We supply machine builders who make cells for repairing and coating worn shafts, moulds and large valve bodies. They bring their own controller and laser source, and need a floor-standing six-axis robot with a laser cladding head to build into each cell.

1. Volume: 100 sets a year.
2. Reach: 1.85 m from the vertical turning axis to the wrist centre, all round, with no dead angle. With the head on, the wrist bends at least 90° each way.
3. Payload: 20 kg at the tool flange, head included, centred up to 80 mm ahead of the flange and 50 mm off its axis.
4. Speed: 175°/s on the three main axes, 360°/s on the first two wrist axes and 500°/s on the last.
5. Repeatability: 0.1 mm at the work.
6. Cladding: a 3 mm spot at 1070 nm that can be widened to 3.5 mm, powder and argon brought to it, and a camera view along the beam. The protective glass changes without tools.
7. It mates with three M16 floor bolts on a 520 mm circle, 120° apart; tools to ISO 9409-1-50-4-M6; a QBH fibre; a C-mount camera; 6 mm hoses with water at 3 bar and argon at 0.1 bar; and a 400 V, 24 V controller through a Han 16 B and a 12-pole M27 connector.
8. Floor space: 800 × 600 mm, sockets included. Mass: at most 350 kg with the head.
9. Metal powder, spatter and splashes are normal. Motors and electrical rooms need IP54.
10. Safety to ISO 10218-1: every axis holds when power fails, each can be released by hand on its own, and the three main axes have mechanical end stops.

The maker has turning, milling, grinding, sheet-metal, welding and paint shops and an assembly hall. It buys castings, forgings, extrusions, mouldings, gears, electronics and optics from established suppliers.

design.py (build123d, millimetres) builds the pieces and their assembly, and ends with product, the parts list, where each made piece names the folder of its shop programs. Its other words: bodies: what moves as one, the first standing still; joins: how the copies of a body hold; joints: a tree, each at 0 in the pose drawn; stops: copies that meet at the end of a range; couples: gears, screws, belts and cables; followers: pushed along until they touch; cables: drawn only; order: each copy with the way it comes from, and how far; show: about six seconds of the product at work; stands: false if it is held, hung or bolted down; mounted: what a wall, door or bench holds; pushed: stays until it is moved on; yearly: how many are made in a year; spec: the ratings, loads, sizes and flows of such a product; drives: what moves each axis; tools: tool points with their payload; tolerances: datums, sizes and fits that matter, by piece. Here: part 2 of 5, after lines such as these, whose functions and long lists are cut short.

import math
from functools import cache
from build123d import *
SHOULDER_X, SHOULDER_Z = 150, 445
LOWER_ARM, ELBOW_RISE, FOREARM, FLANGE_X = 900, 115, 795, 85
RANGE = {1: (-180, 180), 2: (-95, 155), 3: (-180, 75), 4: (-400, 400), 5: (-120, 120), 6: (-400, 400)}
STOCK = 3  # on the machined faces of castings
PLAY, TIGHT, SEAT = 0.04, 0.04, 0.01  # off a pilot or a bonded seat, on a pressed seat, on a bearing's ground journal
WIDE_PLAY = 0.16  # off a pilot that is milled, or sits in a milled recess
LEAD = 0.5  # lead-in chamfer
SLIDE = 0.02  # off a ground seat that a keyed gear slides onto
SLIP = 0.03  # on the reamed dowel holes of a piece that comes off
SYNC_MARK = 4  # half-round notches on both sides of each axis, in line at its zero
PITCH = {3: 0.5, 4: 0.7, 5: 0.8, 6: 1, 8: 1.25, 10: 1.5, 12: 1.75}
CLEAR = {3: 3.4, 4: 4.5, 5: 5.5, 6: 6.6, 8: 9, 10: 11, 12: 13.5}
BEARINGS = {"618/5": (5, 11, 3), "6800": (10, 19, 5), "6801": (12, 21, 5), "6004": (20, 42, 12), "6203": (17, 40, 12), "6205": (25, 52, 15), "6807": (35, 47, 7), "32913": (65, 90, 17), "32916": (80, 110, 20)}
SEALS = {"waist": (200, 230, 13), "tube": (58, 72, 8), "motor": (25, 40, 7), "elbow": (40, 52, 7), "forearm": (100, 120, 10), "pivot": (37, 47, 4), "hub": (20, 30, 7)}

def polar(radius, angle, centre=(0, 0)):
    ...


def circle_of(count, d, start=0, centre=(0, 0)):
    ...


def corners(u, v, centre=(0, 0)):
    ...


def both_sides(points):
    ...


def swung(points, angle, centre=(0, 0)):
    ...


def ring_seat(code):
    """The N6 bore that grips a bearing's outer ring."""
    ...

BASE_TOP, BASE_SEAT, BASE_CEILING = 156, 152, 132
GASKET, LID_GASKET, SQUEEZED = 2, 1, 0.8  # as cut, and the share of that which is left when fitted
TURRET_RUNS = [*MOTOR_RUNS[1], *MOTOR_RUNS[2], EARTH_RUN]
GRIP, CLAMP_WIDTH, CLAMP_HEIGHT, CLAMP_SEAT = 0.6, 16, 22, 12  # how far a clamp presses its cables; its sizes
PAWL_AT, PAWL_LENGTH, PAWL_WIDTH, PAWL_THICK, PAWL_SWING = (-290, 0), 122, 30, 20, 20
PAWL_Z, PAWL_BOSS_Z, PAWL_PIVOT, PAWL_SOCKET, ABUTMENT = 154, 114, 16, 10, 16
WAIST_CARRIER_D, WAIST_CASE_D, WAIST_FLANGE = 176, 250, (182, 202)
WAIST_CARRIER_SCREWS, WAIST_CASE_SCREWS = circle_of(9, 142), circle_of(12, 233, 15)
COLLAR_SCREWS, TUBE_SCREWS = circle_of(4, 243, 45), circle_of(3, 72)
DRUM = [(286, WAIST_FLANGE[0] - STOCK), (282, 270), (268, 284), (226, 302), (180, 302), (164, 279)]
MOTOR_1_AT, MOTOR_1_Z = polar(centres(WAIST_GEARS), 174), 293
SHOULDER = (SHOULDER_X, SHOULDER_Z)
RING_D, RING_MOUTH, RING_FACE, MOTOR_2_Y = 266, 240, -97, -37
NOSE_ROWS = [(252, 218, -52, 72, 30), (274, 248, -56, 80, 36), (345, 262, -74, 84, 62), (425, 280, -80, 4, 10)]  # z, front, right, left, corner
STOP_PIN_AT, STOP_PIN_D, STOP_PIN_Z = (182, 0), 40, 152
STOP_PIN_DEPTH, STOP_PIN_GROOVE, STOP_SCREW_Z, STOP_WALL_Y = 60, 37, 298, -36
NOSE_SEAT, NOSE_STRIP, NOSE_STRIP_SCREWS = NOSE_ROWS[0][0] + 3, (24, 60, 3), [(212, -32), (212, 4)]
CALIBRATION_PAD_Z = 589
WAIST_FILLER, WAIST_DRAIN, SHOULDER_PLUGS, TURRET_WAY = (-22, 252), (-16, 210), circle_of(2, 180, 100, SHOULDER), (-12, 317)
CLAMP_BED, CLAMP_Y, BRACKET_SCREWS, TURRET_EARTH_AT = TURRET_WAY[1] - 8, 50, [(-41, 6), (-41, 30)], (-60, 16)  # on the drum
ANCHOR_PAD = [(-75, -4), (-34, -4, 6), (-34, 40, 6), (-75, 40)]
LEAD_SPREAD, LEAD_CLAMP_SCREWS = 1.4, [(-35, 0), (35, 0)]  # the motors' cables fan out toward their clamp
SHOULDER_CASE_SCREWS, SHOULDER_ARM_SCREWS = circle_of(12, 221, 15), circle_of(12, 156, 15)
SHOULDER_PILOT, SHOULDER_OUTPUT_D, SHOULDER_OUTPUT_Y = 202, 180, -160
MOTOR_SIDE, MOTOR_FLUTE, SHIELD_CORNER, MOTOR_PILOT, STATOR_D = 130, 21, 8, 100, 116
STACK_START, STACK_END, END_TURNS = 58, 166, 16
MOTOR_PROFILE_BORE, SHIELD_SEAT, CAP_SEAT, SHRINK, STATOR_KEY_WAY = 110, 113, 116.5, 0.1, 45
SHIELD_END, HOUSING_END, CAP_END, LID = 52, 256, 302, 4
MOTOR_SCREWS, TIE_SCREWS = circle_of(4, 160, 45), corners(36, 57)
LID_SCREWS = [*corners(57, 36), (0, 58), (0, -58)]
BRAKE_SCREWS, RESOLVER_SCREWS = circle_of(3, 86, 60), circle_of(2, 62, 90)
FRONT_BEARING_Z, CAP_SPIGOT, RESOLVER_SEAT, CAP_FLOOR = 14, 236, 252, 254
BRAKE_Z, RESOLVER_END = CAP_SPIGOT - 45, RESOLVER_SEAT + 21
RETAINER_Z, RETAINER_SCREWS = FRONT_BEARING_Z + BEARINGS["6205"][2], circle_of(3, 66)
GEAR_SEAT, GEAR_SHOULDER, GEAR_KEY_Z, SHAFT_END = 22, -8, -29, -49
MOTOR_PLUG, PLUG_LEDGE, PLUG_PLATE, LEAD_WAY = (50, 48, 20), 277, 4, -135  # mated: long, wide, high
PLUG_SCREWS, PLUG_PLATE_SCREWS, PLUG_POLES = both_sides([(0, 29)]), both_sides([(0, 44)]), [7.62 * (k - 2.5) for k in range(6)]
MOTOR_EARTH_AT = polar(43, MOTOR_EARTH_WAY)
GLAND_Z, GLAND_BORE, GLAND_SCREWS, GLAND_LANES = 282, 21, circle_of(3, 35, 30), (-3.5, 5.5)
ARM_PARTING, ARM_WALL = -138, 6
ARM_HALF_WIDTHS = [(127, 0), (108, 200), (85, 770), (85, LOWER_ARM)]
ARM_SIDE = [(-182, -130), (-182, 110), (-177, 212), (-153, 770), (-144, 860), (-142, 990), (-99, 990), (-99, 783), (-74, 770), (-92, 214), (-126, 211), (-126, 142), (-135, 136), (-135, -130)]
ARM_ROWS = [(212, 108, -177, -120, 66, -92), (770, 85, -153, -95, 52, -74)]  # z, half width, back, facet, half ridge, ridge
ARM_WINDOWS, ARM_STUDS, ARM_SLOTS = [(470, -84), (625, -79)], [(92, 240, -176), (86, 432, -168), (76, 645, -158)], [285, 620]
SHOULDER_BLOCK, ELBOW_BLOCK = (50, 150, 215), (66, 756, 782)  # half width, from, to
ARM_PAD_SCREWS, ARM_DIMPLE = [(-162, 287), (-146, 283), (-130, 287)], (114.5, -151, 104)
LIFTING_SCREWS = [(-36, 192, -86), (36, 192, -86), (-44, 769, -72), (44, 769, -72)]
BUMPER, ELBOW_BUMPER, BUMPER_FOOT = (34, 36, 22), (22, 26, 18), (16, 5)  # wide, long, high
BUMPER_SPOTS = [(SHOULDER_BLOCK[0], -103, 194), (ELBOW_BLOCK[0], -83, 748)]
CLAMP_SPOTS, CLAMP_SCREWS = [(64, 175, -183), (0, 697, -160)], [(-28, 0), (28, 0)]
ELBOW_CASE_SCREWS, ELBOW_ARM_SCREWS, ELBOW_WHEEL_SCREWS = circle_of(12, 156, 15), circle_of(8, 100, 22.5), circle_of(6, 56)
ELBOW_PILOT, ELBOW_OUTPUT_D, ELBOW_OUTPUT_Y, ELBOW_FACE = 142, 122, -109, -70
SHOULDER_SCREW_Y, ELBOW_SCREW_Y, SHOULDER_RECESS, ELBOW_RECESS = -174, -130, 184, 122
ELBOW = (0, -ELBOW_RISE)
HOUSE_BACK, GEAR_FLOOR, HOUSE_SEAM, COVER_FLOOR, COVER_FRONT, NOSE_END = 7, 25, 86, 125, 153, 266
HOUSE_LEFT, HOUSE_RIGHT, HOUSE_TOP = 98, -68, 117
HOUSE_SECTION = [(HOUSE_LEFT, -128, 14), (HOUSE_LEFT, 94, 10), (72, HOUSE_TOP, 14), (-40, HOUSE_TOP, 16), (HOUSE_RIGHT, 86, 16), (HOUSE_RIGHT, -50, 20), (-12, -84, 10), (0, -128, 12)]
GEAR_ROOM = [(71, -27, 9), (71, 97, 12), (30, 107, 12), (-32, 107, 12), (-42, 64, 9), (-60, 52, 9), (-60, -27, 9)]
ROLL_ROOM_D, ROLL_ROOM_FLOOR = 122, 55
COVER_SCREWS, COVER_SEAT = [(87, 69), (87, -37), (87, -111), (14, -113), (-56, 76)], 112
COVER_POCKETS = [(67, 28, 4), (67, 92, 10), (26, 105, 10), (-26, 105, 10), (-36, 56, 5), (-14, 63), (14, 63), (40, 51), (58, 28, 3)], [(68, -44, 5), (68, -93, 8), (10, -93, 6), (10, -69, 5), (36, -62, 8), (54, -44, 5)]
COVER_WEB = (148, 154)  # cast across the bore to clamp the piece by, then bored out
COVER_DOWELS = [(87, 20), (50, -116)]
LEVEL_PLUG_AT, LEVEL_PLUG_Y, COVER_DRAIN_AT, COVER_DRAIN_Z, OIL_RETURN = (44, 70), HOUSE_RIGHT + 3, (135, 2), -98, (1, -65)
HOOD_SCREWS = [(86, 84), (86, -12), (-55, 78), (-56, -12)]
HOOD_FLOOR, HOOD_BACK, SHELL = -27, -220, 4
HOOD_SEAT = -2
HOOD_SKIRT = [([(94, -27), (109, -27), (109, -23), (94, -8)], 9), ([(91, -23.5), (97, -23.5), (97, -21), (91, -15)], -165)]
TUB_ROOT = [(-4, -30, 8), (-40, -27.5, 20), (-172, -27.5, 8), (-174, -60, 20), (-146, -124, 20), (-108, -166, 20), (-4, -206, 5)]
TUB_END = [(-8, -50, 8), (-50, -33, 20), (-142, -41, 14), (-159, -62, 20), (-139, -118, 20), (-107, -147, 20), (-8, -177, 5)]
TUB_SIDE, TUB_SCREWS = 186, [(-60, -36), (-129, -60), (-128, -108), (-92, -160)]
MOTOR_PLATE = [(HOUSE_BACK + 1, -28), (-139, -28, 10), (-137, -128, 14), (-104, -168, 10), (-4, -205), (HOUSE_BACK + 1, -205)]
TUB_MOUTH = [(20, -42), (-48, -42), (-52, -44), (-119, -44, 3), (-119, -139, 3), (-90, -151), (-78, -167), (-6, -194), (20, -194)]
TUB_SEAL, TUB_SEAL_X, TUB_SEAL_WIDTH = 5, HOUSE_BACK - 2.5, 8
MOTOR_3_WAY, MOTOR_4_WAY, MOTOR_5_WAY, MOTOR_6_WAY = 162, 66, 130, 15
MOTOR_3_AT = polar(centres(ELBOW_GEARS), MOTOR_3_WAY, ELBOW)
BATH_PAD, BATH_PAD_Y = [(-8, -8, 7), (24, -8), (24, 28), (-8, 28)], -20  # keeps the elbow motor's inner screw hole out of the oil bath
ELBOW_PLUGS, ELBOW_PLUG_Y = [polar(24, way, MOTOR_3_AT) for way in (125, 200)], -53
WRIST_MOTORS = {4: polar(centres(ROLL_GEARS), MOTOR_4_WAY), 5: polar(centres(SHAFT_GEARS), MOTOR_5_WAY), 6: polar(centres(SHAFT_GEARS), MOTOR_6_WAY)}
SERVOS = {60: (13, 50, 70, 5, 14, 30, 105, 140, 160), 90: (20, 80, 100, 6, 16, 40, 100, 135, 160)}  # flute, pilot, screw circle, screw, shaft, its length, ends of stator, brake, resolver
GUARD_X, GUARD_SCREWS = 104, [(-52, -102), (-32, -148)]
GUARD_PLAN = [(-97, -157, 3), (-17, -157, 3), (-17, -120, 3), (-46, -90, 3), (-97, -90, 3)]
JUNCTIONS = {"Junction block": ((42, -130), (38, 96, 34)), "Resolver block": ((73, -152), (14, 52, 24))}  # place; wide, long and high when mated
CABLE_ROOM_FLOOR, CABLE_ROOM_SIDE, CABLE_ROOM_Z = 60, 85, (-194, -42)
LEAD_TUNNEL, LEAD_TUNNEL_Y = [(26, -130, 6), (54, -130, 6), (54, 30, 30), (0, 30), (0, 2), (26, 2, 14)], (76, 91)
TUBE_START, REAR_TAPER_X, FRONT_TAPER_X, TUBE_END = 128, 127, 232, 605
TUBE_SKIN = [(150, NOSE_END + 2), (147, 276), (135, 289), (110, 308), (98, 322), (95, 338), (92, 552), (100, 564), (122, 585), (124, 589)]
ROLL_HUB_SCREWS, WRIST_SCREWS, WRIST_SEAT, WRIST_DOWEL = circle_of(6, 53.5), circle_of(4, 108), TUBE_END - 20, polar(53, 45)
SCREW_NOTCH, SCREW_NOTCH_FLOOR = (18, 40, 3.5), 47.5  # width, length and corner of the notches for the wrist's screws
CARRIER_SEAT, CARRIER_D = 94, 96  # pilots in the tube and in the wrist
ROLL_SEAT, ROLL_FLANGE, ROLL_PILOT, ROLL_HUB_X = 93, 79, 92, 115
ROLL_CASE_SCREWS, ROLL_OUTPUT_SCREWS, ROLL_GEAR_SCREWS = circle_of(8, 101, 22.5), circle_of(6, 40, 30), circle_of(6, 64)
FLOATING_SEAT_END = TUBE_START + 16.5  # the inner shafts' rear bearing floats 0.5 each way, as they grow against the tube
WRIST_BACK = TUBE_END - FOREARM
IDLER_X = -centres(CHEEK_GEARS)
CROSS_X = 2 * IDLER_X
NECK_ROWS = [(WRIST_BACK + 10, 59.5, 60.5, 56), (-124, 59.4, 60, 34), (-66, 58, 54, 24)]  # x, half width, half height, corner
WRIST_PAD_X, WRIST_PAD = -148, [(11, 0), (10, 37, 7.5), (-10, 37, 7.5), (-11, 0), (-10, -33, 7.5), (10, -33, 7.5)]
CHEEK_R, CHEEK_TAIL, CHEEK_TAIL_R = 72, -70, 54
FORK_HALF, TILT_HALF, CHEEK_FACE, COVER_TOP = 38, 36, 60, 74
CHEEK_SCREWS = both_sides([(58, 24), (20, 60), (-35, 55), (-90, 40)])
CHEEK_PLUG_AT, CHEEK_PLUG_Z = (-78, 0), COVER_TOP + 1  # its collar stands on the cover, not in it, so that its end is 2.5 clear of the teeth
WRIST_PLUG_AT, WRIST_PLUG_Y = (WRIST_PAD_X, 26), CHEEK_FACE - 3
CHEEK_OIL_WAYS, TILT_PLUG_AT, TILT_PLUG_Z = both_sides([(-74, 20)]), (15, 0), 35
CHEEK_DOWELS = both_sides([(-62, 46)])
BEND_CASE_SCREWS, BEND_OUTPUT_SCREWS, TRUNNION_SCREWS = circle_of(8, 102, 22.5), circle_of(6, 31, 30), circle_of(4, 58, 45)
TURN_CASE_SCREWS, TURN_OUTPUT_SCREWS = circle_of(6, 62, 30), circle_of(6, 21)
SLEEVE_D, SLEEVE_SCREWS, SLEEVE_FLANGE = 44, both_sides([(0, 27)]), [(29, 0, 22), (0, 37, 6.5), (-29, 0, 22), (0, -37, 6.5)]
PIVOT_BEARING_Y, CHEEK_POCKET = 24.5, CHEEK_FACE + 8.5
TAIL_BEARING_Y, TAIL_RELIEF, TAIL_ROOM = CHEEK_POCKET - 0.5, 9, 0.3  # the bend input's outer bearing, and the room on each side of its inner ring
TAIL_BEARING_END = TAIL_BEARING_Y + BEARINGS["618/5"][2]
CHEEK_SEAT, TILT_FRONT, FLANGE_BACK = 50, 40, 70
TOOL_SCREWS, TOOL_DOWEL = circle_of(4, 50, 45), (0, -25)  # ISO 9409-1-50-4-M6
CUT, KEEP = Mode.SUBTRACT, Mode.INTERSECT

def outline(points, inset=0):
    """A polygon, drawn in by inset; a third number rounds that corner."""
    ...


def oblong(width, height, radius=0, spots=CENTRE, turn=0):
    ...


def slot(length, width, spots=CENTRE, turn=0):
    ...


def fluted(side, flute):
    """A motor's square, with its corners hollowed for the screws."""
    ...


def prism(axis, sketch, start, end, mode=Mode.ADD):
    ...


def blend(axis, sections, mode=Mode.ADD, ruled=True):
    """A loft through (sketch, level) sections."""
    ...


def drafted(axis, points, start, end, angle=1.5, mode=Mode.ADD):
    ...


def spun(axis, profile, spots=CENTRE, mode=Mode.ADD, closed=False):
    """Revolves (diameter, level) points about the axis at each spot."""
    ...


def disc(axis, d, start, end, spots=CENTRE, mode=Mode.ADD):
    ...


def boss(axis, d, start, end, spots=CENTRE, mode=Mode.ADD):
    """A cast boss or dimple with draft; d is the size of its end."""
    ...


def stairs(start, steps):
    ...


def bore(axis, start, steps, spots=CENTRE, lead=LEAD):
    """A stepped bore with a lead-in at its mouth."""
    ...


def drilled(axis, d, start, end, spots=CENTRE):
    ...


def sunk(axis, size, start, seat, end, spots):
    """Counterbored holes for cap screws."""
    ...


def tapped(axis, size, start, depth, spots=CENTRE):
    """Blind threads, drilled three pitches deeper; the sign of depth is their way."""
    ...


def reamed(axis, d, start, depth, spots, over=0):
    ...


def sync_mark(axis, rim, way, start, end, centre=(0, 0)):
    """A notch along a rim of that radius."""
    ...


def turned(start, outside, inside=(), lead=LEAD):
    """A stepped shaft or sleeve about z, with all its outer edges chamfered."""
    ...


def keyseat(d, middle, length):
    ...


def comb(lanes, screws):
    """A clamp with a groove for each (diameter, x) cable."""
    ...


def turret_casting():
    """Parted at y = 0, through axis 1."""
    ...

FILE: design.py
def make_turret():
    with BuildPart() as piece:
        add(turret_casting())
        drilled("Z", 300, WAIST_FLANGE[0] - STOCK, WAIST_FLANGE[0])
        bore("Z", WAIST_FLANGE[0], [(WAIST_CASE_D, WAIST_FLANGE[1]), (214, 230)])
        tapped("Z", 10, WAIST_FLANGE[1], 17, WAIST_CASE_SCREWS)
        prism("Z", oblong(138, 134, 11, [(MOTOR_1_AT[0] - 2, MOTOR_1_AT[1] + 1)]), MOTOR_1_Z, MOTOR_1_Z + 10, CUT)
        prism("Z", outline(ANCHOR_PAD), MOTOR_1_Z, MOTOR_1_Z + STOCK, CUT)
        tapped("Z", 5, MOTOR_1_Z, -10, [*BRACKET_SCREWS, TURRET_EARTH_AT])
        bore("Z", MOTOR_1_Z, [(MOTOR_PILOT, MOTOR_1_Z - 5)], [MOTOR_1_AT])
        tapped("Z", 8, MOTOR_1_Z, -15, swung(MOTOR_SCREWS, 0, MOTOR_1_AT))
        bore("Z", 264, [(SEALS["tube"][1], 264 + SEALS["tube"][2]), (62, 290)])
        prism("Z", oblong(40, 160, spots=[(225, 0)]), NOSE_ROWS[0][0], NOSE_SEAT, CUT)
        bore("Z", NOSE_ROWS[0][0], [(STOP_PIN_D, NOSE_ROWS[0][0] + STOP_PIN_DEPTH)], [STOP_PIN_AT], 1)
        tapped("Z", 4, NOSE_SEAT, 9, NOSE_STRIP_SCREWS)
        drilled("Y", 8, STOP_WALL_Y, 0, [(STOP_PIN_AT[0], STOP_SCREW_Z)])  # M8
        prism("Z", oblong(60, 220, spots=[(SHOULDER_X - 14, 0)]), CALIBRATION_PAD_Z, CALIBRATION_PAD_Z + 2 * STOCK, CUT)
        prism("Z", slot(40, SYNC_MARK, [(SHOULDER_X, RING_FACE)], 90), CALIBRATION_PAD_Z, CALIBRATION_PAD_Z - 1.5, CUT)
        sync_mark("Z", DRUM[0][0] / 2, -90, WAIST_FLANGE[0], WAIST_FLANGE[0] + 8)
        drilled("Y", RING_D + 1, RING_FACE - STOCK, RING_FACE, [SHOULDER])
        bore("Y", RING_FACE, [(SHOULDER_PILOT, -54)], [SHOULDER])
        tapped("Y", 10, RING_FACE, 20, swung(SHOULDER_CASE_SCREWS, 0, SHOULDER))
        prism("Y", oblong(140, 140, 12, [SHOULDER]), MOTOR_2_Y, MOTOR_2_Y + STOCK, CUT)
        bore("Y", MOTOR_2_Y, [(MOTOR_PILOT, -55)], [SHOULDER])
        tapped("Y", 8, MOTOR_2_Y, -10, swung(MOTOR_SCREWS, 0, SHOULDER))
        tapped("Y", 8, 32, -14, [polar(120, 18, SHOULDER)])
        drilled("Y", 10, -30, -55, SHOULDER_PLUGS)  # M10, filler and drain of axis 2
        drilled("Y", 10, 146, 118, [WAIST_FILLER])  # M10
        bore("Y", 146, [(10, 134), (10 - PITCH[10], 100)], [WAIST_DRAIN], 0)  # M10
        drilled("Y", 9, -67, -83, [(-66, 530)])
    return piece.part


# ================================================================ lower arm
def arm_plan(inset):
    right = [(half - inset, z) for half, z in ARM_HALF_WIDTHS]
    left = [(-x, z) for x, z in right]
    with BuildSketch() as sketch:
        with BuildLine():
            Polyline(*right)
            ThreePointArc(right[-1], (0, LOWER_ARM + right[-1][0]), left[-1])
            Polyline(*left)
            ThreePointArc(left[0], (0, -right[0][0]), right[0])
        make_face()
    return sketch.sketch


@cache
def lower_arm_room():
    """The cored hollow with its two cable slots."""
    with BuildPart() as piece:
        sections = [outline([(-half, back, 6), (half, back, 6), (half, facet, 6), (ridge, top, 6), (-ridge, top, 6), (-half, facet, 6)], ARM_WALL + 1) for _, half, back, facet, ridge, top in ARM_ROWS]
        blend("Z", [(sections[0], ARM_ROWS[0][0] + 12), (sections[1], ARM_ROWS[1][0] - 22)])
        blend("Z", [(oblong(200, 36, 8, [(0, -153)]), 140), (oblong(190, 33, 8, [(0, -151.5)]), 230)])
        blend("Z", [(oblong(150, 36, 8, [(0, -124)]), 740), (oblong(150, 32, 8, [(0, -123)]), 818)])
        for z in ARM_SLOTS:
            blend("Y", [(slot(96, 50, [(0, z)], 90), ARM_PARTING), (slot(92, 46, [(0, z)], 90), -215)])
        for x, z, face in CLAMP_SPOTS:
            prism("Y", oblong(76, 20, 6, [(x, z)]), face, face + 18, CUT)
        for z, face in ARM_WINDOWS:
            drafted("Y", [(*p, 24) for p in corners(36, 47, (0, z))], face, face - 4.5 - ARM_WALL, 15, CUT)
        prism("X", oblong(52, 24, 6, [(-146, 285)]), 93, 110, CUT)
        prism("Y", oblong(50, 40, 8, [(0, 241)]), -102, -90, CUT)
        prism("Y", oblong(40, 70, 4, [(side * (ELBOW_BLOCK[0] + 4), 765) for side in (-1, 1)]), -101, -60, CUT)  # metal behind the bumpers
    return piece.part


@cache
def lower_arm_skin():
    with BuildPart() as piece:
        blend("Y", [(arm_plan(1), -186), (arm_plan(0), ARM_PARTING), (arm_plan(1.5), -70)])
        prism("X", outline(ARM_SIDE), -140, 140, KEEP)
        for side in (-1, 1):  # facets
            blend("Z", [(outline([(side * (2 * half - ridge), 2 * facet - top), (side * (2 * ridge - half), 2 * top - facet), (side * 170, -40)]), z + past) for (z, half, _, facet, ridge, top), past in zip(ARM_ROWS, (-0.5, 14))], CUT)
        with BuildPart(mode=CUT):  # bevel of the hub
            spun("Y", [(256, -152), (206, -183), (300, -183), (300, -152)], closed=True)
            split(bisect_by=Plane.XY, keep=Keep.BOTTOM)
            for side in (-1, 1):
                blend("Z", [(outline([(side * (128 + out), -152), (side * (103 + out), -183), (side * 150, -183), (side * 150, -152)]), z) for out, z in ((0, 0), (16, 120))])
        spun("Y", [(253, ARM_PARTING), (251.5, RING_FACE - 2)])  # shroud of the reducer
        for (half, low, high), top in ((SHOULDER_BLOCK, -86), (ELBOW_BLOCK, -72)):
            drafted("Y", corners(half + 2, (high - low) / 2, (0, (low + high) / 2)), ARM_PARTING, top, 1)
        for side in (-1, 1):  # seats of the elbow bumpers' feet
            drafted("Y", corners(9, 11, (side * (ELBOW_BLOCK[0] - 7.8), 749)), -100, -72, 1)
        drafted("Y", [(-40, 245), (-22, 222), (22, 222), (40, 245), (22, 260), (-22, 260)], -95, -87, 10)
        for z, face in ARM_WINDOWS:
            drafted("Y", [(*p, 20) for p in corners(29, 40, (0, z))], face + 4, face - 4.5, 12, CUT)
        for x, z, face in ARM_STUDS:
            boss("Y", 20, face + 4, face - 13, [(x, z), (-x, z)])
        for x, z, face in CLAMP_SPOTS:
            drafted("Y", [(*p, 6) for p in corners(38, 12, (x, z))], face + 12, face, 5)
        blend("Y", [(outline([(100, 250), (109.5, 250), (107.5, 305), (100, 305)], inset), y) for inset, y in ((0.8, -172), (0, ARM_PARTING), (0.4, -122))])
    return piece.part


@cache
def lower_arm_casting():
    with BuildPart() as piece:
        add(lower_arm_skin())
        add(lower_arm_room(), mode=CUT)
        boss("X", 20, 120, ARM_DIMPLE[0], [ARM_DIMPLE[1:]], CUT)
        drafted("Y", corners(16, 24, (0, 182)), -87, -72, 3)  # the riser's pad, on which it lies to be milled
        spun("Y", [(237, RING_FACE - 2), (235, -138), (200, -138), (199, -151)], mode=CUT)
    return piece.part


def make_lower_arm():
    top = [(0, LOWER_ARM)]
    with BuildPart() as piece:
        add(lower_arm_casting())
        bore("Y", RING_FACE - 2, [(241, -140), (206, -154), (SHOULDER_OUTPUT_D, SHOULDER_OUTPUT_Y)])
        prism("Y", oblong(60, 10, spots=[(0, -130)]), -142, -90, CUT)  # where the gate was
        prism("Y", oblong(40, 56, spots=[(0, 182)]), -86, -70, CUT)
        drilled("Y", SHOULDER_RECESS, -183, SHOULDER_SCREW_Y)
        drilled("Y", CLEAR[12], SHOULDER_SCREW_Y, SHOULDER_OUTPUT_Y, SHOULDER_ARM_SCREWS)
        bore("Y", -99, [(146, -104), (ELBOW_OUTPUT_D, ELBOW_OUTPUT_Y), (44, ELBOW_SCREW_Y)], top)
        drilled("Y", ELBOW_RECESS, -150, ELBOW_SCREW_Y, top)
        bore("Y", ELBOW_SCREW_Y, [(SEALS["elbow"][1], ELBOW_SCREW_Y + SEALS["elbow"][2])], top)
        prism("Y", slot(40, SYNC_MARK, [(0, SHOULDER_BLOCK[1])], 90), -86, -87.5, CUT)
        sync_mark("Y", ARM_HALF_WIDTHS[-1][0] - 1, 180, -99, -107, top[0])
        drilled("Y", CLEAR[8], ELBOW_SCREW_Y, ELBOW_OUTPUT_Y, swung(ELBOW_ARM_SCREWS, 0, top[0]))
        for side in (-1, 1):
            for (half, y, z), size, middle in zip(BUMPER_SPOTS, (BUMPER, ELBOW_BUMPER), (176, 768)):
                prism("Y", oblong(60, 70, 6.5, [(side * (half + 30), middle)]), y - size[0] / 2 - 0.5, -60, CUT)
                tapped("X", 5, side * half, -side * 10, [(y, z)])
        for x, z, face in CLAMP_SPOTS:
            tapped("Y", 5, face, 10, swung(CLAMP_SCREWS, 0, (x, z)))
        for x, z, face in ARM_STUDS:
            tapped("Y", 6, face - 13, 10, [(x, z), (-x, z)])
        for x, z, face in LIFTING_SCREWS:  # M8
            bore("Y", face, [(8, face - 12), (8 - PITCH[8], -190)], [(x, z)], 0)
        tapped("Y", 5, -87, -6, [(-16, 241), (16, 241), (0, 231), (0, 251)])
        tapped("X", 6, 110, -8, ARM_PAD_SCREWS)
    return piece.part


# ================================================================ arm house
FRONT_BOSSES = [(38, -172), (-34, -196)]


def cable_room(more=0, start=0):
    """The mouth of the room of the junction block, or an outline so much wider."""
    side, (low, high) = CABLE_ROOM_SIDE + more, CABLE_ROOM_Z
    return outline([(start, low - more), (side, low - more, 4 + more), (side, high + more, 4 + more), (start, high + more)])


def motor_plate_stock():
    return outline([(min(x, HOUSE_BACK), *rest) for x, *rest in MOTOR_PLATE])


@cache
def arm_house_casting():
    """Parted at y = 0, through axis 4."""
    with BuildPart() as piece:
        drafted("X", [*HOUSE_SECTION[:3], (0, HOUSE_TOP + 1.4), *HOUSE_SECTION[3:]], HOUSE_SEAM + STOCK, HOUSE_BACK + 1, 1)
        prism("X", hood_section(2), HOUSE_BACK + 1, HOUSE_BACK - 2)
        drafted("X", [(-58, -210, 12), (0, -212), (95, -210, 12), (95, -50, 12), (-58, -50, 12)], HOUSE_BACK + 1, 72, 1)
        spun("Y", [(170, ELBOW_FACE - STOCK), (172.8, 0)], [ELBOW])
        drafted("Y", MOTOR_PLATE, 0, -12)
        prism("Y", motor_plate_stock(), 0, 2)
        drafted("Y", [(*p, 8) for p in corners(46, 46, MOTOR_3_AT)], -10, -22)
        boss("Y", 78, -10, -54, [MOTOR_3_AT])
        drafted("X", [(-67, -158, 6), (-10, -158, 6), (-10, -128, 6), (-46, -92, 6), (-67, -92, 6)], 60, GUARD_X + STOCK)
        boss("Y", 24, 90, HOUSE_LEFT + 4, [(34, 82), (30, 3)])
        drafted("Y", [(24, -104), (44, -104), (44, 82), (24, 82)], 94, HOUSE_LEFT + 0.5, 20)  # rib from these bosses to the pad
        drafted("Y", [(*p, 3) for p in corners(22, 7, (32, -110))], 90, HOUSE_LEFT + 5)
        blend("X", [(oblong(22, 22, 3, [(HOUSE_LEFT, -38)]), HOUSE_BACK + 1), (oblong(10, 10, 3, [(HOUSE_LEFT - 4, -24)]), 44)])
        boss("X", 28, 66, 82, FRONT_BOSSES[:1])
        boss("X", 22, 66, 86, FRONT_BOSSES[1:])
        boss("X", 14, 66, 79, [(80, -148), (80, -197), (60, -197), (10, -186)])
        drafted("X", GEAR_ROOM, HOUSE_SEAM + STOCK, GEAR_FLOOR, 1, CUT)
        spun("X", [(ROLL_ROOM_D - 1, ROLL_ROOM_FLOOR), (ROLL_ROOM_D, HOUSE_SEAM + STOCK)], mode=CUT)
        with BuildPart(mode=CUT):
            blend("X", [(cable_room(), HOUSE_BACK + 1), (cable_room(-1), CABLE_ROOM_FLOOR)])
            disc("X", ROLL_ROOM_D + 12, ROLL_ROOM_FLOOR - 6, HOUSE_SEAM, mode=CUT)
        prism("Y", outline(LEAD_TUNNEL), *LEAD_TUNNEL_Y, CUT)  # from the cable room into the hood
        bore("Y", ELBOW_FACE - STOCK, [(ELBOW_PILOT - 6, -46), (104, -14)], [ELBOW], 0)
        prism("Y", outline(swung(BATH_PAD, MOTOR_3_WAY, servo_screws(90, MOTOR_3_AT)[-1])), 0, BATH_PAD_Y)  # runs to the wall the way that the core box opens
        drilled("Y", 64, 2, -46, [MOTOR_3_AT])
    return piece.part


def servo_screws(frame, at=(0, 0)):
    return circle_of(4, SERVOS[frame][2], 45, at)


def junction_screws(size):
    return both_sides([(0, size[1] / 2 + 5)])


def make_arm_house():
    with BuildPart() as piece:
        add(arm_house_casting())
        prism("X", outline(HOUSE_SECTION, -1.5), HOUSE_SEAM, HOUSE_SEAM + STOCK, CUT)
        prism("X", oblong(300, 500), GUARD_X, GUARD_X + STOCK, CUT)
        prism("X", hood_section(1, HOOD_FLOOR - 1), HOUSE_BACK, HOUSE_BACK - 2, CUT)
        bore("X", HOUSE_BACK, [(SERVOS[60][1], GEAR_FLOOR)], WRIST_MOTORS.values())
        tapped("X", 5, HOUSE_BACK, 11, [p for at in WRIST_MOTORS.values() for p in servo_screws(60, at)] + HOOD_SCREWS)
        tapped("X", 8, HOUSE_SEAM, -16, COVER_SCREWS)
        reamed("X", 6, HOUSE_SEAM, -10, COVER_DOWELS)
        tapped("X", 6, GUARD_X, -12, GUARD_SCREWS)
        for at, size in JUNCTIONS.values():
            tapped("X", 4, CABLE_ROOM_FLOOR, 8, swung(junction_screws(size), 0, at))
        bore("Y", ELBOW_FACE - STOCK, [(172, ELBOW_FACE)], [ELBOW], 0)
        bore("Y", ELBOW_FACE, [(ELBOW_PILOT, -43)], [ELBOW])
        bore("Y", -14, [(38, 0)], [ELBOW])
        tapped("Y", 6, ELBOW_FACE, 13, swung(ELBOW_CASE_SCREWS, 0, ELBOW))
        prism("Y", motor_plate_stock(), 0, 2, CUT)
        bore("Y", 0, [(SERVOS[90][1], -4)], [MOTOR_3_AT])
        bore("Y", ELBOW_PLUG_Y - 1, [(15, ELBOW_PLUG_Y), (10, -46)], ELBOW_PLUGS, 0)  # M10, filler and drain of the spur pair
        bore("Y", HOUSE_RIGHT, [(15, LEVEL_PLUG_Y), (10, LEVEL_PLUG_Y + 10), (10 - PITCH[10], -30)], [LEVEL_PLUG_AT], 0)  # M10, oil level of the gear room
        sync_mark("Y", 85, 180, ELBOW_FACE, ELBOW_FACE + 8, ELBOW)
        tapped("Y", 6, 0, -12, servo_screws(90, MOTOR_3_AT))
        drilled("Y", CLEAR[4], 0, -12, TUB_SCREWS)
        drilled("X", 10, 82, CABLE_ROOM_FLOOR, FRONT_BOSSES[:1])  # M10, a spare port into the cable room
    return piece.part


@cache
def gear_cover_casting():
    face = ELBOW_BLOCK[0] + ELBOW_BUMPER[2]
    strike = swung([(face, -120), (face, -141)], RANGE[3][1] + 1, ELBOW)
    with BuildPart() as piece:
        blend("X", [(outline(HOUSE_SECTION, inset), x) for inset, x in ((0, HOUSE_SEAM - STOCK), (1.2, COVER_FRONT - 6), (3, COVER_FRONT - 2), (7, COVER_FRONT))])
        spun("X", [(130, HOUSE_SEAM + 20), (176, COVER_FRONT - 3), (168, COVER_FRONT + 8, 20), (154, NOSE_END + STOCK)])
        prism("Y", outline([*strike, (150, 22), (HOUSE_SEAM + 1, 22), (HOUSE_SEAM + 1, -10)]), -92, -60)  # meets the elbow's bumpers
        for y, z in COVER_SCREWS:  # recesses that are open to the side, and at the lower corners below too
            out = math.copysign(10, y - 20)
            sizes, spot = ((44, 44), (y + out, z - 10)) if z < -100 else ((44, 24), (y + out, z))
            blend("X", [(oblong(sizes[0] + more, sizes[1] + more, 11 + more / 2, [spot]), x) for more, x in ((0, COVER_SEAT + 2), (5.6, NOSE_END))], CUT)
        blend("X", [(slot(40 + more, 22 + more, [(15, 107)], 90), x) for more, x in ((0, 138), (2, COVER_FRONT + 1))], CUT)
        for pocket, floor in zip(COVER_POCKETS, (COVER_FLOOR, COVER_FRONT - 10)):
            drafted("X", pocket, HOUSE_SEAM - STOCK, floor, mode=CUT)
        spun("X", [(87, HOUSE_SEAM - STOCK), (86, COVER_FLOOR), (79, COVER_FLOOR), (78, COVER_WEB[0])], mode=CUT)
        spun("X", [(142, COVER_WEB[1]), (134, 214), (102, 226), (102, NOSE_END + STOCK)], mode=CUT)
        boss("X", 16, COVER_FRONT - 8, COVER_FRONT + 18, [(52, -116)])
    return piece.part


def make_gear_cover():
    with BuildPart() as piece:
        add(gear_cover_casting())
        prism("X", oblong(300, 300), HOUSE_SEAM - STOCK, HOUSE_SEAM, CUT)
        drilled("X", 170, NOSE_END, NOSE_END + STOCK)
        drilled("X", 112, HOUSE_SEAM, ROLL_SEAT)
        bore("X", ROLL_SEAT, [(ROLL_PILOT, ROLL_SEAT + 4), (91, COVER_FLOOR)])
        bore("X", COVER_FLOOR, [(ring_seat("32913"), REAR_TAPER_X + BEARINGS["32913"][2]), (82, COVER_WEB[1])], lead=0.3)
        tapped("X", 5, ROLL_SEAT, 13, ROLL_CASE_SCREWS)
        bore("X", NOSE_END, [(SEALS["forearm"][1], NOSE_END - SEALS["forearm"][2]), (ring_seat("32916"), FRONT_TAPER_X)])
        drilled("X", 7, COVER_FLOOR, 156, [(0, 68)])  # oil way to the taper bearings
        drilled("X", 11, ROLL_SEAT, 156, [OIL_RETURN])  # and back from them, past the drain
        prism("X", slot(26, 18, [(0, OIL_RETURN[1] + 5)], 90), HOUSE_SEAM, ROLL_SEAT, CUT)
        bore("Z", -110, [(15, COVER_DRAIN_Z), (10, COVER_DRAIN_Z + 10), (10 - PITCH[10], OIL_RETURN[1])], [COVER_DRAIN_AT], 0)  # M10
        sync_mark("X", 77.5, 90, NOSE_END, NOSE_END - 8)
        sunk("X", 8, COVER_SEAT + 2, COVER_SEAT, HOUSE_SEAM, COVER_SCREWS)
        reamed("X", 6, HOUSE_SEAM, 11, COVER_DOWELS, SLIP)
        drilled("X", 10, COVER_FLOOR, 138, [(15, 98)])  # M10, oil filler
        tapped("X", 6, COVER_FRONT, -10, [(-12, 99), (42, 99)])
    return piece.part


def hood_section(inset, floor=HOOD_FLOOR, wall=0):
    points = [(HOUSE_LEFT, floor - inset, 6), *HOUSE_SECTION[1:5], (HOUSE_RIGHT, floor - inset, 6)]
    return outline([(y, z, radius - wall) for y, z, radius in points], inset + wall)


def hood_body(wall):
    front = HOUSE_BACK + 2 + wall
    with BuildPart() as piece:
        blend("X", [(hood_section(1, wall=wall), front), (hood_section(5.1, HOOD_FLOOR + 4.1, wall), HOOD_BACK - 1)])
        prism("Y", outline([(30, -60), (HOOD_BACK, -60), (HOOD_BACK, 30, 200 - wall), (HOOD_BACK + 20, 122, 34 - wall), (30, 130)], wall), -100, 120, KEEP)
        prism("Z", outline([(30, -72), (HOOD_BACK - 2, -68, 22 - wall), (HOOD_BACK - 2, 98, 22 - wall), (30, 102)], wall), -70, 140, KEEP)
    return piece.part


def hood_bosses():
    return oblong(32, 24, 5, [(y + math.copysign(6, y), z) for y, z in HOOD_SCREWS])


def hood_pockets(stock):
    for y, z in HOOD_SCREWS:
        prism("Y", oblong(34 - stock, 15, 3.2, [(HOOD_SEAT - 17 - stock / 2, z)]), y - math.copysign(5.5, y), 2 * y, CUT)


@cache
def motor_hood_casting():
    with BuildPart() as piece:
        add(hood_body(0))
        blend("X", [(outline(points), x) for points, x in HOOD_SKIRT])  # blend down to the elbow motor's cover
        with BuildPart(mode=CUT):
            add(hood_body(SHELL))
            prism("X", hood_bosses(), 20, -40, CUT)
        hood_pockets(2)
    return piece.part


def make_motor_hood():
    with BuildPart() as piece:
        add(motor_hood_casting())
        prism("X", oblong(300, 300), HOUSE_BACK - LID_GASKET * SQUEEZED, 20, CUT)
        drilled("X", CLEAR[5], HOUSE_BACK, HOOD_SEAT, HOOD_SCREWS)
        hood_pockets(0)
    return piece.part


def make_hood_gasket():
    with BuildPart() as piece:
        prism("Z", hood_section(1), 0, LID_GASKET)
        with BuildPart(mode=CUT):
            prism("Z", hood_section(1, wall=SHELL + 0.5), 0, LID_GASKET)
            prism("Z", hood_bosses(), 0, LID_GASKET, CUT)
        drilled("Z", CLEAR[5], 0, LID_GASKET, HOOD_SCREWS)
    return piece.part


def tub_body(wall):
    with BuildPart() as piece:
        rows = [(TUB_ROOT, 0, wall - 2), (TUB_ROOT, 1.8, HOUSE_LEFT), (TUB_END, 0, TUB_SIDE - 4 - wall / 2), (TUB_END, 3, TUB_SIDE - wall)]
        blend("Y", [(outline(points, inset + wall), y) for points, inset, y in rows])
    return piece.part


@cache
def elbow_motor_cover_casting():
    with BuildPart() as piece:
        add(tub_body(0))
        drafted("Y", corners(11, 88, (-1, sum(CABLE_ROOM_Z) / 2)), -2, HOUSE_LEFT - 2, 1)
        with BuildPart(mode=CUT):
            add(tub_body(SHELL))
            prism("Y", oblong(500, 500), 0, 6, CUT)  # leaves the flange
        prism("X", cable_room(start=-2), -14, 12, CUT)
        prism("Y", outline(TUB_MOUTH), -2, 6, CUT)
        boss("Y", 12, -2, 18, TUB_SCREWS)
    return piece.part


def make_elbow_motor_cover():
    rim = LID_GASKET * SQUEEZED
    with BuildPart() as piece:
        add(elbow_motor_cover_casting())
        prism("Y", oblong(500, 500), -2, rim, CUT)
        tapped("Y", 4, rim, 10, TUB_SCREWS)
        prism("X", oblong(500, 500), HOUSE_BACK, 12, CUT)
        prism("X", cable_room(TUB_SEAL_WIDTH + 0.5), HOUSE_BACK, TUB_SEAL_X, CUT)
    return piece.part


def make_elbow_cover_gasket():
    with BuildPart() as piece:
        prism("Z", outline(MOTOR_PLATE), 0, LID_GASKET)
        prism("Z", outline(TUB_MOUTH), 0, LID_GASKET, CUT)
        drilled("Z", CLEAR[4], 0, LID_GASKET, TUB_SCREWS)
    return piece.part


def make_elbow_cover_seal():
    """Lies in the cover's end, round the mouth of the cable room; both its ends stand on the gasket."""
    with BuildPart() as piece:
        prism("Z", cable_room(TUB_SEAL_WIDTH, LID_GASKET), 0, TUB_SEAL)
        prism("Z", cable_room(), 0, TUB_SEAL, CUT)
    return piece.part


def make_guard_plate():
    with BuildPart() as piece:
        prism("Z", outline(GUARD_PLAN), 0, 3)
        drilled("Z", CLEAR[6], 0, 3, [*GUARD_SCREWS, (-84, -118), (-88, -131), (-76, -149)])
    return piece.part


# ================================================================ forearm and wrist
@cache
def forearm_casting():
    with BuildPart() as piece:
        start, end = TUBE_START - STOCK, TUBE_END + STOCK
        spindle = [(71, start), (71, 200), (86, 215), (86, NOSE_END)]
        for profile in (spindle, [(106, FRONT_TAPER_X + 17), (106, NOSE_END + 4)], [(150, NOSE_END - 1.5), *TUBE_SKIN, (124, end)]):
            with BuildPart():  # the end faces have draft from the parting
                spun("Z", profile)
                low, high = profile[0][1], profile[-1][1]
                prism("X", outline([(0, low), (80, low + 1.5), (80, high - 1.5), (0, high), (-80, high - 1.5), (-80, low + 1.5)]), -80, 80, KEEP)
        spun("Z", [(36, start), (36, 200), (60, 276), (98, 282), (98, 290), (76, 324), (76, end)], mode=CUT)
    return piece.part

@cache
def forearm_turned():
    shoulder = FRONT_TAPER_X + BEARINGS["32916"][2]
    with BuildPart() as piece:
        add(forearm_casting())
        spindle = [(64, TUBE_START), (65 + SEAT, TUBE_START + LEAD), (65 + SEAT, 200), (80 + SEAT, 222), (80 + SEAT, shoulder), (88, shoulder), (88, shoulder + 2), (98, shoulder + 2), (100, shoulder + 4), (100, NOSE_END + 2)]
        spun("Z", [*spindle, (160, NOSE_END + 2), (160, TUBE_END)], mode=KEEP)
        bore("Z", TUBE_START, [(BEARINGS["6004"][1], FLOATING_SEAT_END)])
        bore("Z", TUBE_END, [(CARRIER_SEAT, TUBE_END - 5)])
    return piece.part


def make_forearm_tube():
    with BuildPart() as piece:
        add(forearm_turned())
        tapped("Z", 5, TUBE_START, 12, ROLL_HUB_SCREWS)
        prism("Y", slot(20, SYNC_MARK, [(0, NOSE_END)], 90), 72.5, 80, CUT)
        for axis in "XY":
            for side in (-1, 1):
                prism(axis, oblong(*SCREW_NOTCH, [(0, WRIST_SEAT - SCREW_NOTCH[1] / 2)]), side * SCREW_NOTCH_FLOOR, side * 70, CUT)
        drilled("Z", CLEAR[6], WRIST_SEAT, TUBE_END, WRIST_SCREWS)
        reamed("Z", 4, TUBE_END, -6, [WRIST_DOWEL])
    return piece.part


def cheek(inset=0):
    """The egg shape of the wrist's cheeks."""
    angle = 90 + math.degrees(math.asin((CHEEK_R - CHEEK_TAIL_R) / -CHEEK_TAIL))
    nose = [polar(CHEEK_R - inset, a) for a in (-angle, 0, angle)]
    tail = [polar(CHEEK_TAIL_R - inset, a, (CHEEK_TAIL, 0)) for a in (angle, 180, -angle)]
    with BuildSketch() as sketch:
        with BuildLine():
            ThreePointArc(*nose)
            Line(nose[2], tail[0])
            ThreePointArc(*tail)
            Line(tail[2], nose[0])
        make_face()
    return sketch.sketch


@cache
def wrist_casting():
    with BuildPart() as piece:
        prism("Y", cheek(), -CHEEK_FACE - 4, CHEEK_FACE + 4)
        blend("X", [(outline([(half, 0), (half - 2, high, corner), (2 - half, high, corner), (-half, 0), (2 - half, -high, corner), (half - 2, -high, corner)]), x) for x, half, high, corner in NECK_ROWS])
        spun("X", [(124, WRIST_BACK - 5), (125, WRIST_BACK + 10), (116, WRIST_BACK + 15)])
        for side in (-1, 1):
            drafted("Y", [(WRIST_PAD_X + x, *rest) for x, *rest in WRIST_PAD], side * 48, side * (CHEEK_FACE + 4), 7)
        plan = both_sides([(WRIST_BACK - 3.5, CHEEK_FACE + 3.5), (100, CHEEK_FACE + 3.5)])
        blend("Z", [(outline(plan, abs(z) / 50), z) for z in (-80, 0, 80)], KEEP)  # draft on the machined faces
        with BuildPart(mode=CUT):  # the fork's gap
            prism("Y", outline([(100, -90), (100, 90), (-101, 90), (-49, 0, 40), (-101, -90)]), -50, 50)
            prism("X", outline([(FORK_HALF, 0), (FORK_HALF + 1.6, 90), (-FORK_HALF - 1.6, 90), (-FORK_HALF, 0), (-FORK_HALF - 1.6, -90), (FORK_HALF + 1.6, -90)]), -110, 110, KEEP)
        with BuildPart(mode=CUT):  # room of the mitre gears
            prism("Y", slot(168, 68, [(CROSS_X - 50, 0)]), -40, 40)
            prism("X", oblong(71, 69, 10), -200, 0, KEEP)
    return piece.part


def make_wrist_housing():
    with BuildPart() as piece:
        add(wrist_casting())
        drilled("X", 140, WRIST_BACK - 5, WRIST_BACK)
        bore("X", WRIST_BACK, [(CARRIER_D, WRIST_BACK + 5)])
        tapped("X", 6, WRIST_BACK, 12, WRIST_SCREWS)
        reamed("X", 4, WRIST_BACK, 7, [WRIST_DOWEL], SLIP)
        for side in (-1, 1):
            prism("Y", oblong(330, 170), side * CHEEK_FACE, side * 70, CUT)
            prism("Y", Pos(CROSS_X, 0) * outline(SLEEVE_FLANGE, -0.5), side * CHEEK_FACE, side * CHEEK_SEAT, CUT)
            bore("Y", side * CHEEK_SEAT, [(SLEEVE_D, side * 30)], [(CROSS_X, 0)])
            tapped("Y", 4, side * CHEEK_SEAT, -side * 9, swung(SLEEVE_SCREWS, 0, (CROSS_X, 0)))
            tapped("Y", 5, side * CHEEK_FACE, -side * 10, CHEEK_SCREWS)
            reamed("Y", 4, side * CHEEK_FACE, -side * 7, CHEEK_DOWELS)
            tapped("Y", 5, side * CHEEK_FACE, -side * 8, [(WRIST_PAD_X, 3), (WRIST_PAD_X, -23)])
            bore("Y", side * CHEEK_FACE, [(15, side * WRIST_PLUG_Y), (10, side * (WRIST_PLUG_Y - 10)), (10 - PITCH[10], side * 30)], [WRIST_PLUG_AT], 0)  # M10, filler and level
            drilled("Y", 7, side * CHEEK_FACE, side * 30, CHEEK_OIL_WAYS)
        bore("Y", CHEEK_FACE, [(112, CHEEK_SEAT), (92, 30)])
        tapped("Y", 3, CHEEK_SEAT, -7, BEND_CASE_SCREWS)
        bore("Y", -CHEEK_FACE, [(70, -CHEEK_SEAT)])
        bore("Y", -CHEEK_SEAT, [(48, -30)], lead=1)
        tapped("Y", 4, -CHEEK_SEAT, 7.2, TRUNNION_SCREWS)
        sync_mark("Y", CHEEK_R, 0, CHEEK_FACE, CHEEK_FACE - 8)
    return piece.part


@cache
def wrist_cover_casting():
    with BuildPart() as piece:
        blend("Z", [(cheek(inset), z) for inset, z in ((-0.2, CHEEK_FACE - 2), (0.3, CHEEK_FACE + 6), (2.5, CHEEK_FACE + 10), (8, CHEEK_FACE + 12), (30, COVER_TOP))])
        spun("Z", [(80, COVER_TOP - 2), (74, COVER_TOP + 1.5), (32, COVER_TOP + 1.5), (29, COVER_TOP - 0.5)], [(-14, 0)])
        spun("Z", [(29, COVER_TOP - 0.5), (32, COVER_TOP + 1.5)], [(-14, 0)], CUT)
        spun("Z", [(15, CHEEK_FACE + 7), (19, COVER_TOP)], CHEEK_SCREWS, CUT)
        spun("Z", [(24, COVER_TOP - 1), (20, CHEEK_PLUG_Z + 1.5)], [CHEEK_PLUG_AT])
    return piece.part


def make_wrist_cover():
    with BuildPart() as piece:
        add(wrist_cover_casting())
        prism("Z", oblong(300, 200), CHEEK_FACE - 2, CHEEK_FACE, CUT)
        prism("Z", slot(-CROSS_X + 38, 38, [(IDLER_X, 0)]), CHEEK_FACE, CHEEK_POCKET, CUT)
        drilled("Z", 74, CHEEK_FACE, CHEEK_POCKET, [(IDLER_X, 0)])
        spun("Z", [(9.4 - PLAY, CHEEK_FACE + 1), (10 - PLAY, CHEEK_FACE + 1.3), *stairs(CHEEK_FACE + 1.3, [(10 - PLAY, CHEEK_FACE + 6), (12.5, CHEEK_POCKET)])[1:]], [(IDLER_X, 0)])  # the idler's stub
        bore("Z", CHEEK_POCKET, [(ring_seat("618/5"), TAIL_BEARING_END), (TAIL_RELIEF, TAIL_BEARING_END + TAIL_ROOM)], lead=0.3)  # for the outer bearing of the bend reducer's input; the shoulder meets only its outer ring
        sunk("Z", 5, COVER_TOP, CHEEK_FACE + 4, CHEEK_FACE, CHEEK_SCREWS)
        reamed("Z", 4, CHEEK_FACE, 5.5, CHEEK_DOWELS, SLIP)
        bore("Z", CHEEK_PLUG_Z + 1.5, [(15, CHEEK_PLUG_Z), (10, CHEEK_POCKET)], [CHEEK_PLUG_AT], 0)  # M10 x 1, drain
    return piece.part


def make_tilt_housing():
    with BuildPart() as piece:
        prism("Y", outline([(TILT_FRONT, -38, 2), (TILT_FRONT, 38, 2), (-39, 38, 37), (-39, -38, 37)]), -TILT_HALF, TILT_HALF)
        bore("X", TILT_FRONT, [(50, TILT_FRONT - 4), (46, 0)])
        bore("Y", -TILT_HALF, [(BEARINGS["6807"][1], 0.5 - PIVOT_BEARING_Y), (44.5, -8)])  # seat of the seal and of the bearing, which floats
        bore("Y", TILT_HALF, [(22, TILT_HALF - 3)])
        tapped("Y", 5, TILT_HALF, -9.5, BEND_OUTPUT_SCREWS)
        tapped("X", 3, TILT_FRONT, -7, TURN_CASE_SCREWS)
        for side in (-1, 1):  # M10, filler and drain
            bore("Z", side * 38, [(15, side * TILT_PLUG_Z), (10, 0)], [TILT_PLUG_AT], 0)
    return piece.part


def make_tool_flange():
    """The face is ISO 9409-1-50-4-M6."""
    with BuildPart() as piece:
        turned(FLANGE_BACK - 2, [(12 - PLAY, FLANGE_BACK), (63, FLANGE_X)])
        bore("Z", FLANGE_X, [(31.5, FLANGE_X - 6)], lead=1)
        sunk("Z", 4, FLANGE_X - 6, FLANGE_BACK + 4, FLANGE_BACK, TURN_OUTPUT_SCREWS)
        drilled("Z", 6, FLANGE_BACK, FLANGE_X, TOOL_SCREWS)  # M6
        reamed("Z", 6, FLANGE_X, -10, [TOOL_DOWEL])
        sync_mark("Z", 31.5, 0, FLANGE_BACK, FLANGE_BACK + 5)
    return piece.part


# ================================================================ fittings of axes 1 to 3
def make_seal_collar():
    with BuildPart() as piece:
        turned(BASE_TOP, [(256, 166), (276, 175)], [(206, 162), (SEALS["waist"][1], 175)])
        sunk("Z", 5, 175, 168, BASE_TOP, COLLAR_SCREWS)
        sync_mark("Z", 138, -90, 175, 168)
    return piece.part


def make_waist_cable_tube():
    with BuildPart() as piece:
        turned(BASE_CEILING - 4, [(84, BASE_CEILING), (SEALS["tube"][0] - PLAY, 280)], [(50, 280)], 1)
        drilled("Z", CLEAR[5], BASE_CEILING - 4, BASE_CEILING, TUBE_SCREWS)
    return piece.part


def make_elbow_cable_tube():
    with BuildPart() as piece:
        turned(0, [(38 - PLAY, 14), (40, 132)], [(34, 132)])
    return piece.part


def make_stop_pin():
    """Soft steel, which stays elastic under the drive's peak torque. In an overrun at full speed it takes the arm's 1.1 kJ by bending
    about 20 degrees, at 32 to 50 kN, and is then replaced: it drops out when its set screw is undone."""
    with BuildPart() as piece:
        turned(STOP_PIN_Z, [(STOP_PIN_D - PLAY, NOSE_ROWS[0][0] + STOP_PIN_DEPTH)], lead=1)
        spun("Z", corners(2, 4.5, (STOP_PIN_GROOVE + 2, STOP_SCREW_Z)), mode=CUT, closed=True)
    return piece.part


def make_nose_strip():
    """A bare plate under the turret's nose, which the calibration tool of axis 1 touches."""
    wide, long, thick = NOSE_STRIP
    with BuildPart() as piece:
        prism("Z", oblong(wide, long, 2, [(218, -14)]), 0, thick)
        drilled("Z", CLEAR[4], 0, thick, NOSE_STRIP_SCREWS)
    return piece.part


def make_stop_pawl():
    """The stop pin swings it against a flank of its recess in the base, so that axis 1 is stopped just past 180 degrees each way. Coming back, the pin meets it 54 degrees off its length."""
    with BuildPart() as piece:
        prism("Z", slot(PAWL_LENGTH + PAWL_WIDTH, PAWL_WIDTH, [(PAWL_LENGTH / 2, 0)]), 0, PAWL_THICK - 0.2)
        bore("Z", PAWL_THICK - 0.2, [(PAWL_PIVOT, 0)])
    return piece.part


def bumper(wide, long, high):
    """A solid pad of 90 Shore A. Its screw, at the origin, is in a low foot beside the face that is struck."""
    foot, thick = BUMPER_FOOT
    with BuildPart() as piece:
        drafted("Z", [(*p, 2) for p in corners(wide / 2, (long + foot) / 2, (0, long / 2))], 0, high, 2)
        prism("X", outline([(-foot, thick), (foot / 2, thick, 2), (foot / 2 + 1, high + 1), (-foot, high + 1)]), -wide, wide, CUT)
        spun("Z", [(CLEAR[5], 0), (CLEAR[5] + 0.2, thick)], mode=CUT)
    return piece.part


def make_bumper():
    return bumper(*BUMPER)


def make_elbow_bumper():
    return bumper(*ELBOW_BUMPER)


def make_cable_clamp():
    with BuildPart() as piece:
        prism("Y", outline([(-35, 0), (35, 0), (35, CLAMP_HEIGHT, 4), (-35, CLAMP_HEIGHT, 4)]), -CLAMP_WIDTH / 2, CLAMP_WIDTH / 2)
        prism("Y", oblong(42, 24.8, 5.5), -CLAMP_WIDTH / 2, CLAMP_WIDTH / 2, CUT)
        sunk("Z", 5, CLAMP_HEIGHT, CLAMP_SEAT, 0, CLAMP_SCREWS)
    return piece.part


def make_lead_clamp():
    return comb([(d, x * LEAD_SPREAD) for d, _, x, _ in TURRET_RUNS], LEAD_CLAMP_SCREWS)


def make_clamp_bracket():
    """Anchors the harness on the turret: a fork round the cable tube, with the arm's cables clamped on one prong and the motors' on the other."""
    inner, outer = CLAMP_Y - CLAMP_WIDTH / 2, CLAMP_Y + CLAMP_WIDTH / 2
    with BuildPart() as piece:
        prism("Z", outline([(-47, -outer, 3), (23, -outer), (23, -inner), (-33, -inner, 8), (-33, inner, 8), (42, inner), (42, outer), (-47, outer, 3)]), MOTOR_1_Z, CLAMP_BED)
        drilled("Z", CLEAR[5], MOTOR_1_Z, CLAMP_BED, BRACKET_SCREWS)
        tapped("Z", 5, CLAMP_BED, -10, swung(CLAMP_SCREWS, 0, (TURRET_WAY[0], -CLAMP_Y)) + swung(LEAD_CLAMP_SCREWS, 0, (0, CLAMP_Y)))
    return piece.part


def make_clamp_liner():
    """A bed for the three cables, which the clamp presses 0.6 into its floor. Its four ears lie against the clamp's faces."""
    half = [(24, -10, 1), (24, -8), (21, -8), (21, 8), (24, 8), (24, 10, 1)]
    with BuildPart() as piece:
        drafted("Z", half + [(-x, -y, *r) for x, y, *r in half], 0, 8, 1)
        prism("Y", outline([(-15.5, 3, 4), (15.5, 3, 4), (16, 9), (-16, 9)]), -12, 12, CUT)
    return piece.part


def make_turret_grommet():
    """Grips the bundle between axes 1 and 2; slit with a knife to take it."""
    with BuildPart() as piece:
        blend("Z", [(slot(58.4, 36.4), 0), (slot(58, 36), 14)])
        blend("Z", [(slot(31, 10), 0), (slot(31.4, 10.4), 14)], CUT)
    return piece.part


# ================================================================ motors 1 and 2
@cache
def motor_shield_turned():
    with BuildPart() as piece:
        prism("Z", oblong(MOTOR_SIDE, MOTOR_SIDE, SHIELD_CORNER), 0, SHIELD_END)
        turned(-4, [(MOTOR_PILOT - PLAY, 1), (SHIELD_SEAT - PLAY, SHIELD_END + 3)])
        bore("Z", SHIELD_END + 3, [(108, RETAINER_Z)])
        bore("Z", RETAINER_Z, [(ring_seat("6205"), FRONT_BEARING_Z), (36, 0)])
        bore("Z", -4, [(SEALS["motor"][1], 3)])
    return piece.part


def make_motor_shield():
    with BuildPart() as piece:
        add(motor_shield_turned())
        drilled("Z", CLEAR[8], 0, SHIELD_END, MOTOR_SCREWS)
        sunk("Z", 5, 0, SHIELD_END - 20, SHIELD_END, TIE_SCREWS)
        tapped("Z", 4, RETAINER_Z, -10, RETAINER_SCREWS)
    return piece.part


def make_bearing_retainer():
    """Holds the front bearing's outer ring against its shoulder."""
    with BuildPart() as piece:
        disc("Z", 78, 0, 3)
        drilled("Z", 46, 0, 3)
        drilled("Z", CLEAR[4], 0, 3, RETAINER_SCREWS)
    return piece.part


def stator_key(play=0):
    return oblong(10 + 2 * play, 6 + play, spots=[polar(STATOR_D / 2 - 2, STATOR_KEY_WAY)], turn=STATOR_KEY_WAY)


def motor_profile():
    """The housing as extruded, with stock in its bore and the groove for the stator's key."""
    with BuildSketch() as sketch:
        add(fluted(MOTOR_SIDE, MOTOR_FLUTE))
        Circle(MOTOR_PROFILE_BORE / 2, mode=CUT)
        add(stator_key(0.4), mode=CUT)
    return sketch.sketch


@cache
def motor_housing_turned():
    with BuildPart() as piece:
        prism("Z", motor_profile(), SHIELD_END, HOUSING_END)
        bore("Z", HOUSING_END, [(CAP_SEAT, STACK_END + 2)])
        bore("Z", STACK_END + 2, [(STATOR_D - SHRINK, STACK_START)], lead=0.3)
        bore("Z", SHIELD_END, [(SHIELD_SEAT, STACK_START)])
    return piece.part


def make_motor_housing():
    with BuildPart() as piece:
        add(motor_housing_turned())
        tapped("Z", 5, SHIELD_END, 12, TIE_SCREWS)
        tapped("Z", 5, HOUSING_END, -12, TIE_SCREWS)
    return piece.part


def make_motor_cap():
    """Resolver and earth stud stand on its floor; the plug lies above them, on a plate across two ledges."""
    with BuildSketch() as well:
        Circle(102 / 2)
        add(slot(30, 12, both_sides([(0, 52)]), 90), mode=CUT)
        fillet(well.vertices().filter_by(lambda corner: abs(corner.Y) > 50), 5.5)
    with BuildPart() as piece:
        prism("Z", fluted(MOTOR_SIDE, MOTOR_FLUTE), HOUSING_END, CAP_END)
        turned(CAP_SPIGOT, [(CAP_SEAT - WIDE_PLAY, HOUSING_END + 1)])
        bore("Z", CAP_END, [(104, PLUG_LEDGE)])
        prism("Z", well.sketch, CAP_FLOOR, PLUG_LEDGE, CUT)
        tapped("Z", 4, PLUG_LEDGE, -10, PLUG_PLATE_SCREWS)
        tapped("Z", 5, CAP_FLOOR, -8, [MOTOR_EARTH_AT])
        bore("Z", CAP_FLOOR, [(70, RESOLVER_SEAT)], lead=0)
        bore("Z", CAP_SPIGOT, [(BEARINGS["6203"][1], CAP_SPIGOT + 12.9), (22, CAP_FLOOR)])  # this bearing floats on its spring
        prism("Z", slot(22, 12, [polar(48.5, LEAD_WAY)], LEAD_WAY + 90), CAP_SPIGOT, CAP_END, CUT)  # way of the leads to winding and brake
        sunk("Z", 5, CAP_END, HOUSING_END + 20, HOUSING_END, TIE_SCREWS)
        drilled("Z", CLEAR[5], CAP_SPIGOT, CAP_FLOOR, BRAKE_SCREWS)
        tapped("Z", 3, RESOLVER_SEAT, -7, RESOLVER_SCREWS)
        tapped("Z", 4, CAP_END, -10, LID_SCREWS)
        drilled("X", GLAND_BORE, MOTOR_SIDE / 2, 45, [(0, GLAND_Z)])
        tapped("X", 4, MOTOR_SIDE / 2, -8, swung(GLAND_SCREWS, 0, (0, GLAND_Z)))
    return piece.part


def make_plug_plate():
    """Carries the plug, and keeps the leads off the resolver's rotor."""
    with BuildPart() as piece:
        prism("Z", slot(100, 36, turn=90), 0, PLUG_PLATE)
        drilled("Z", CLEAR[4], 0, PLUG_PLATE, PLUG_PLATE_SCREWS)
        drilled("Z", 3, 0, PLUG_PLATE, PLUG_SCREWS)  # M3
    return piece.part


def make_motor_lid():
    with BuildPart() as piece:
        prism("Z", fluted(MOTOR_SIDE, MOTOR_FLUTE), 0, LID)
        drilled("Z", CLEAR[4], 0, LID, LID_SCREWS)
    return piece.part


def make_lid_gasket():
    with BuildPart() as piece:
        prism("Z", fluted(MOTOR_SIDE, MOTOR_FLUTE), 0, LID_GASKET)
        drilled("Z", 104, 0, LID_GASKET)
        drilled("Z", CLEAR[4], 0, LID_GASKET, LID_SCREWS)
    return piece.part


def make_gland_plate():
    with BuildPart() as piece:
        turned(0, [(44, 6), (27, 18)], lead=1)
        bore("Z", 18, [(GLAND_BORE + 2, 2), (GLAND_BORE, 0)])
        drilled("Z", CLEAR[4], 0, 6, GLAND_SCREWS)
    return piece.part


def make_motor_shaft():
    """Its gear slides on over a key, and a screw in its end draws that against the shoulder."""
    front = [(GEAR_SEAT - SLIDE, GEAR_SHOULDER), (25 + SEAT, RETAINER_Z), (31, STACK_START), (32 + TIGHT, STACK_END), (35, STACK_END + 6)]
    with BuildPart() as piece:
        turned(SHAFT_END, [*front, (24, BRAKE_Z), (20 - PLAY, CAP_SPIGOT), (17 + SEAT, RESOLVER_SEAT + 3), (12 - PLAY, RESOLVER_END)])
        tapped("Z", 8, SHAFT_END, 19)
        keyseat(GEAR_SEAT, GEAR_KEY_Z, 32)
        keyseat(20, BRAKE_Z + 10, 14)
        keyseat(12, RESOLVER_END - 9, 8)
    return piece.part


def motor_stator():
    with BuildPart() as piece:
        end = STACK_END + END_TURNS
        turned(STACK_START - END_TURNS, [(103, STACK_START), (STATOR_D, STACK_END), (106, end)], [(76, STACK_START), (70, STACK_END), (76, end)])
        prism("Z", stator_key(), STACK_START + 1, STACK_END - 1)
    return piece.part


def motor_rotor():
    with BuildPart() as piece:
        turned(STACK_START, [(68.6, STACK_END)], [(32, STACK_END)])
    return piece.part
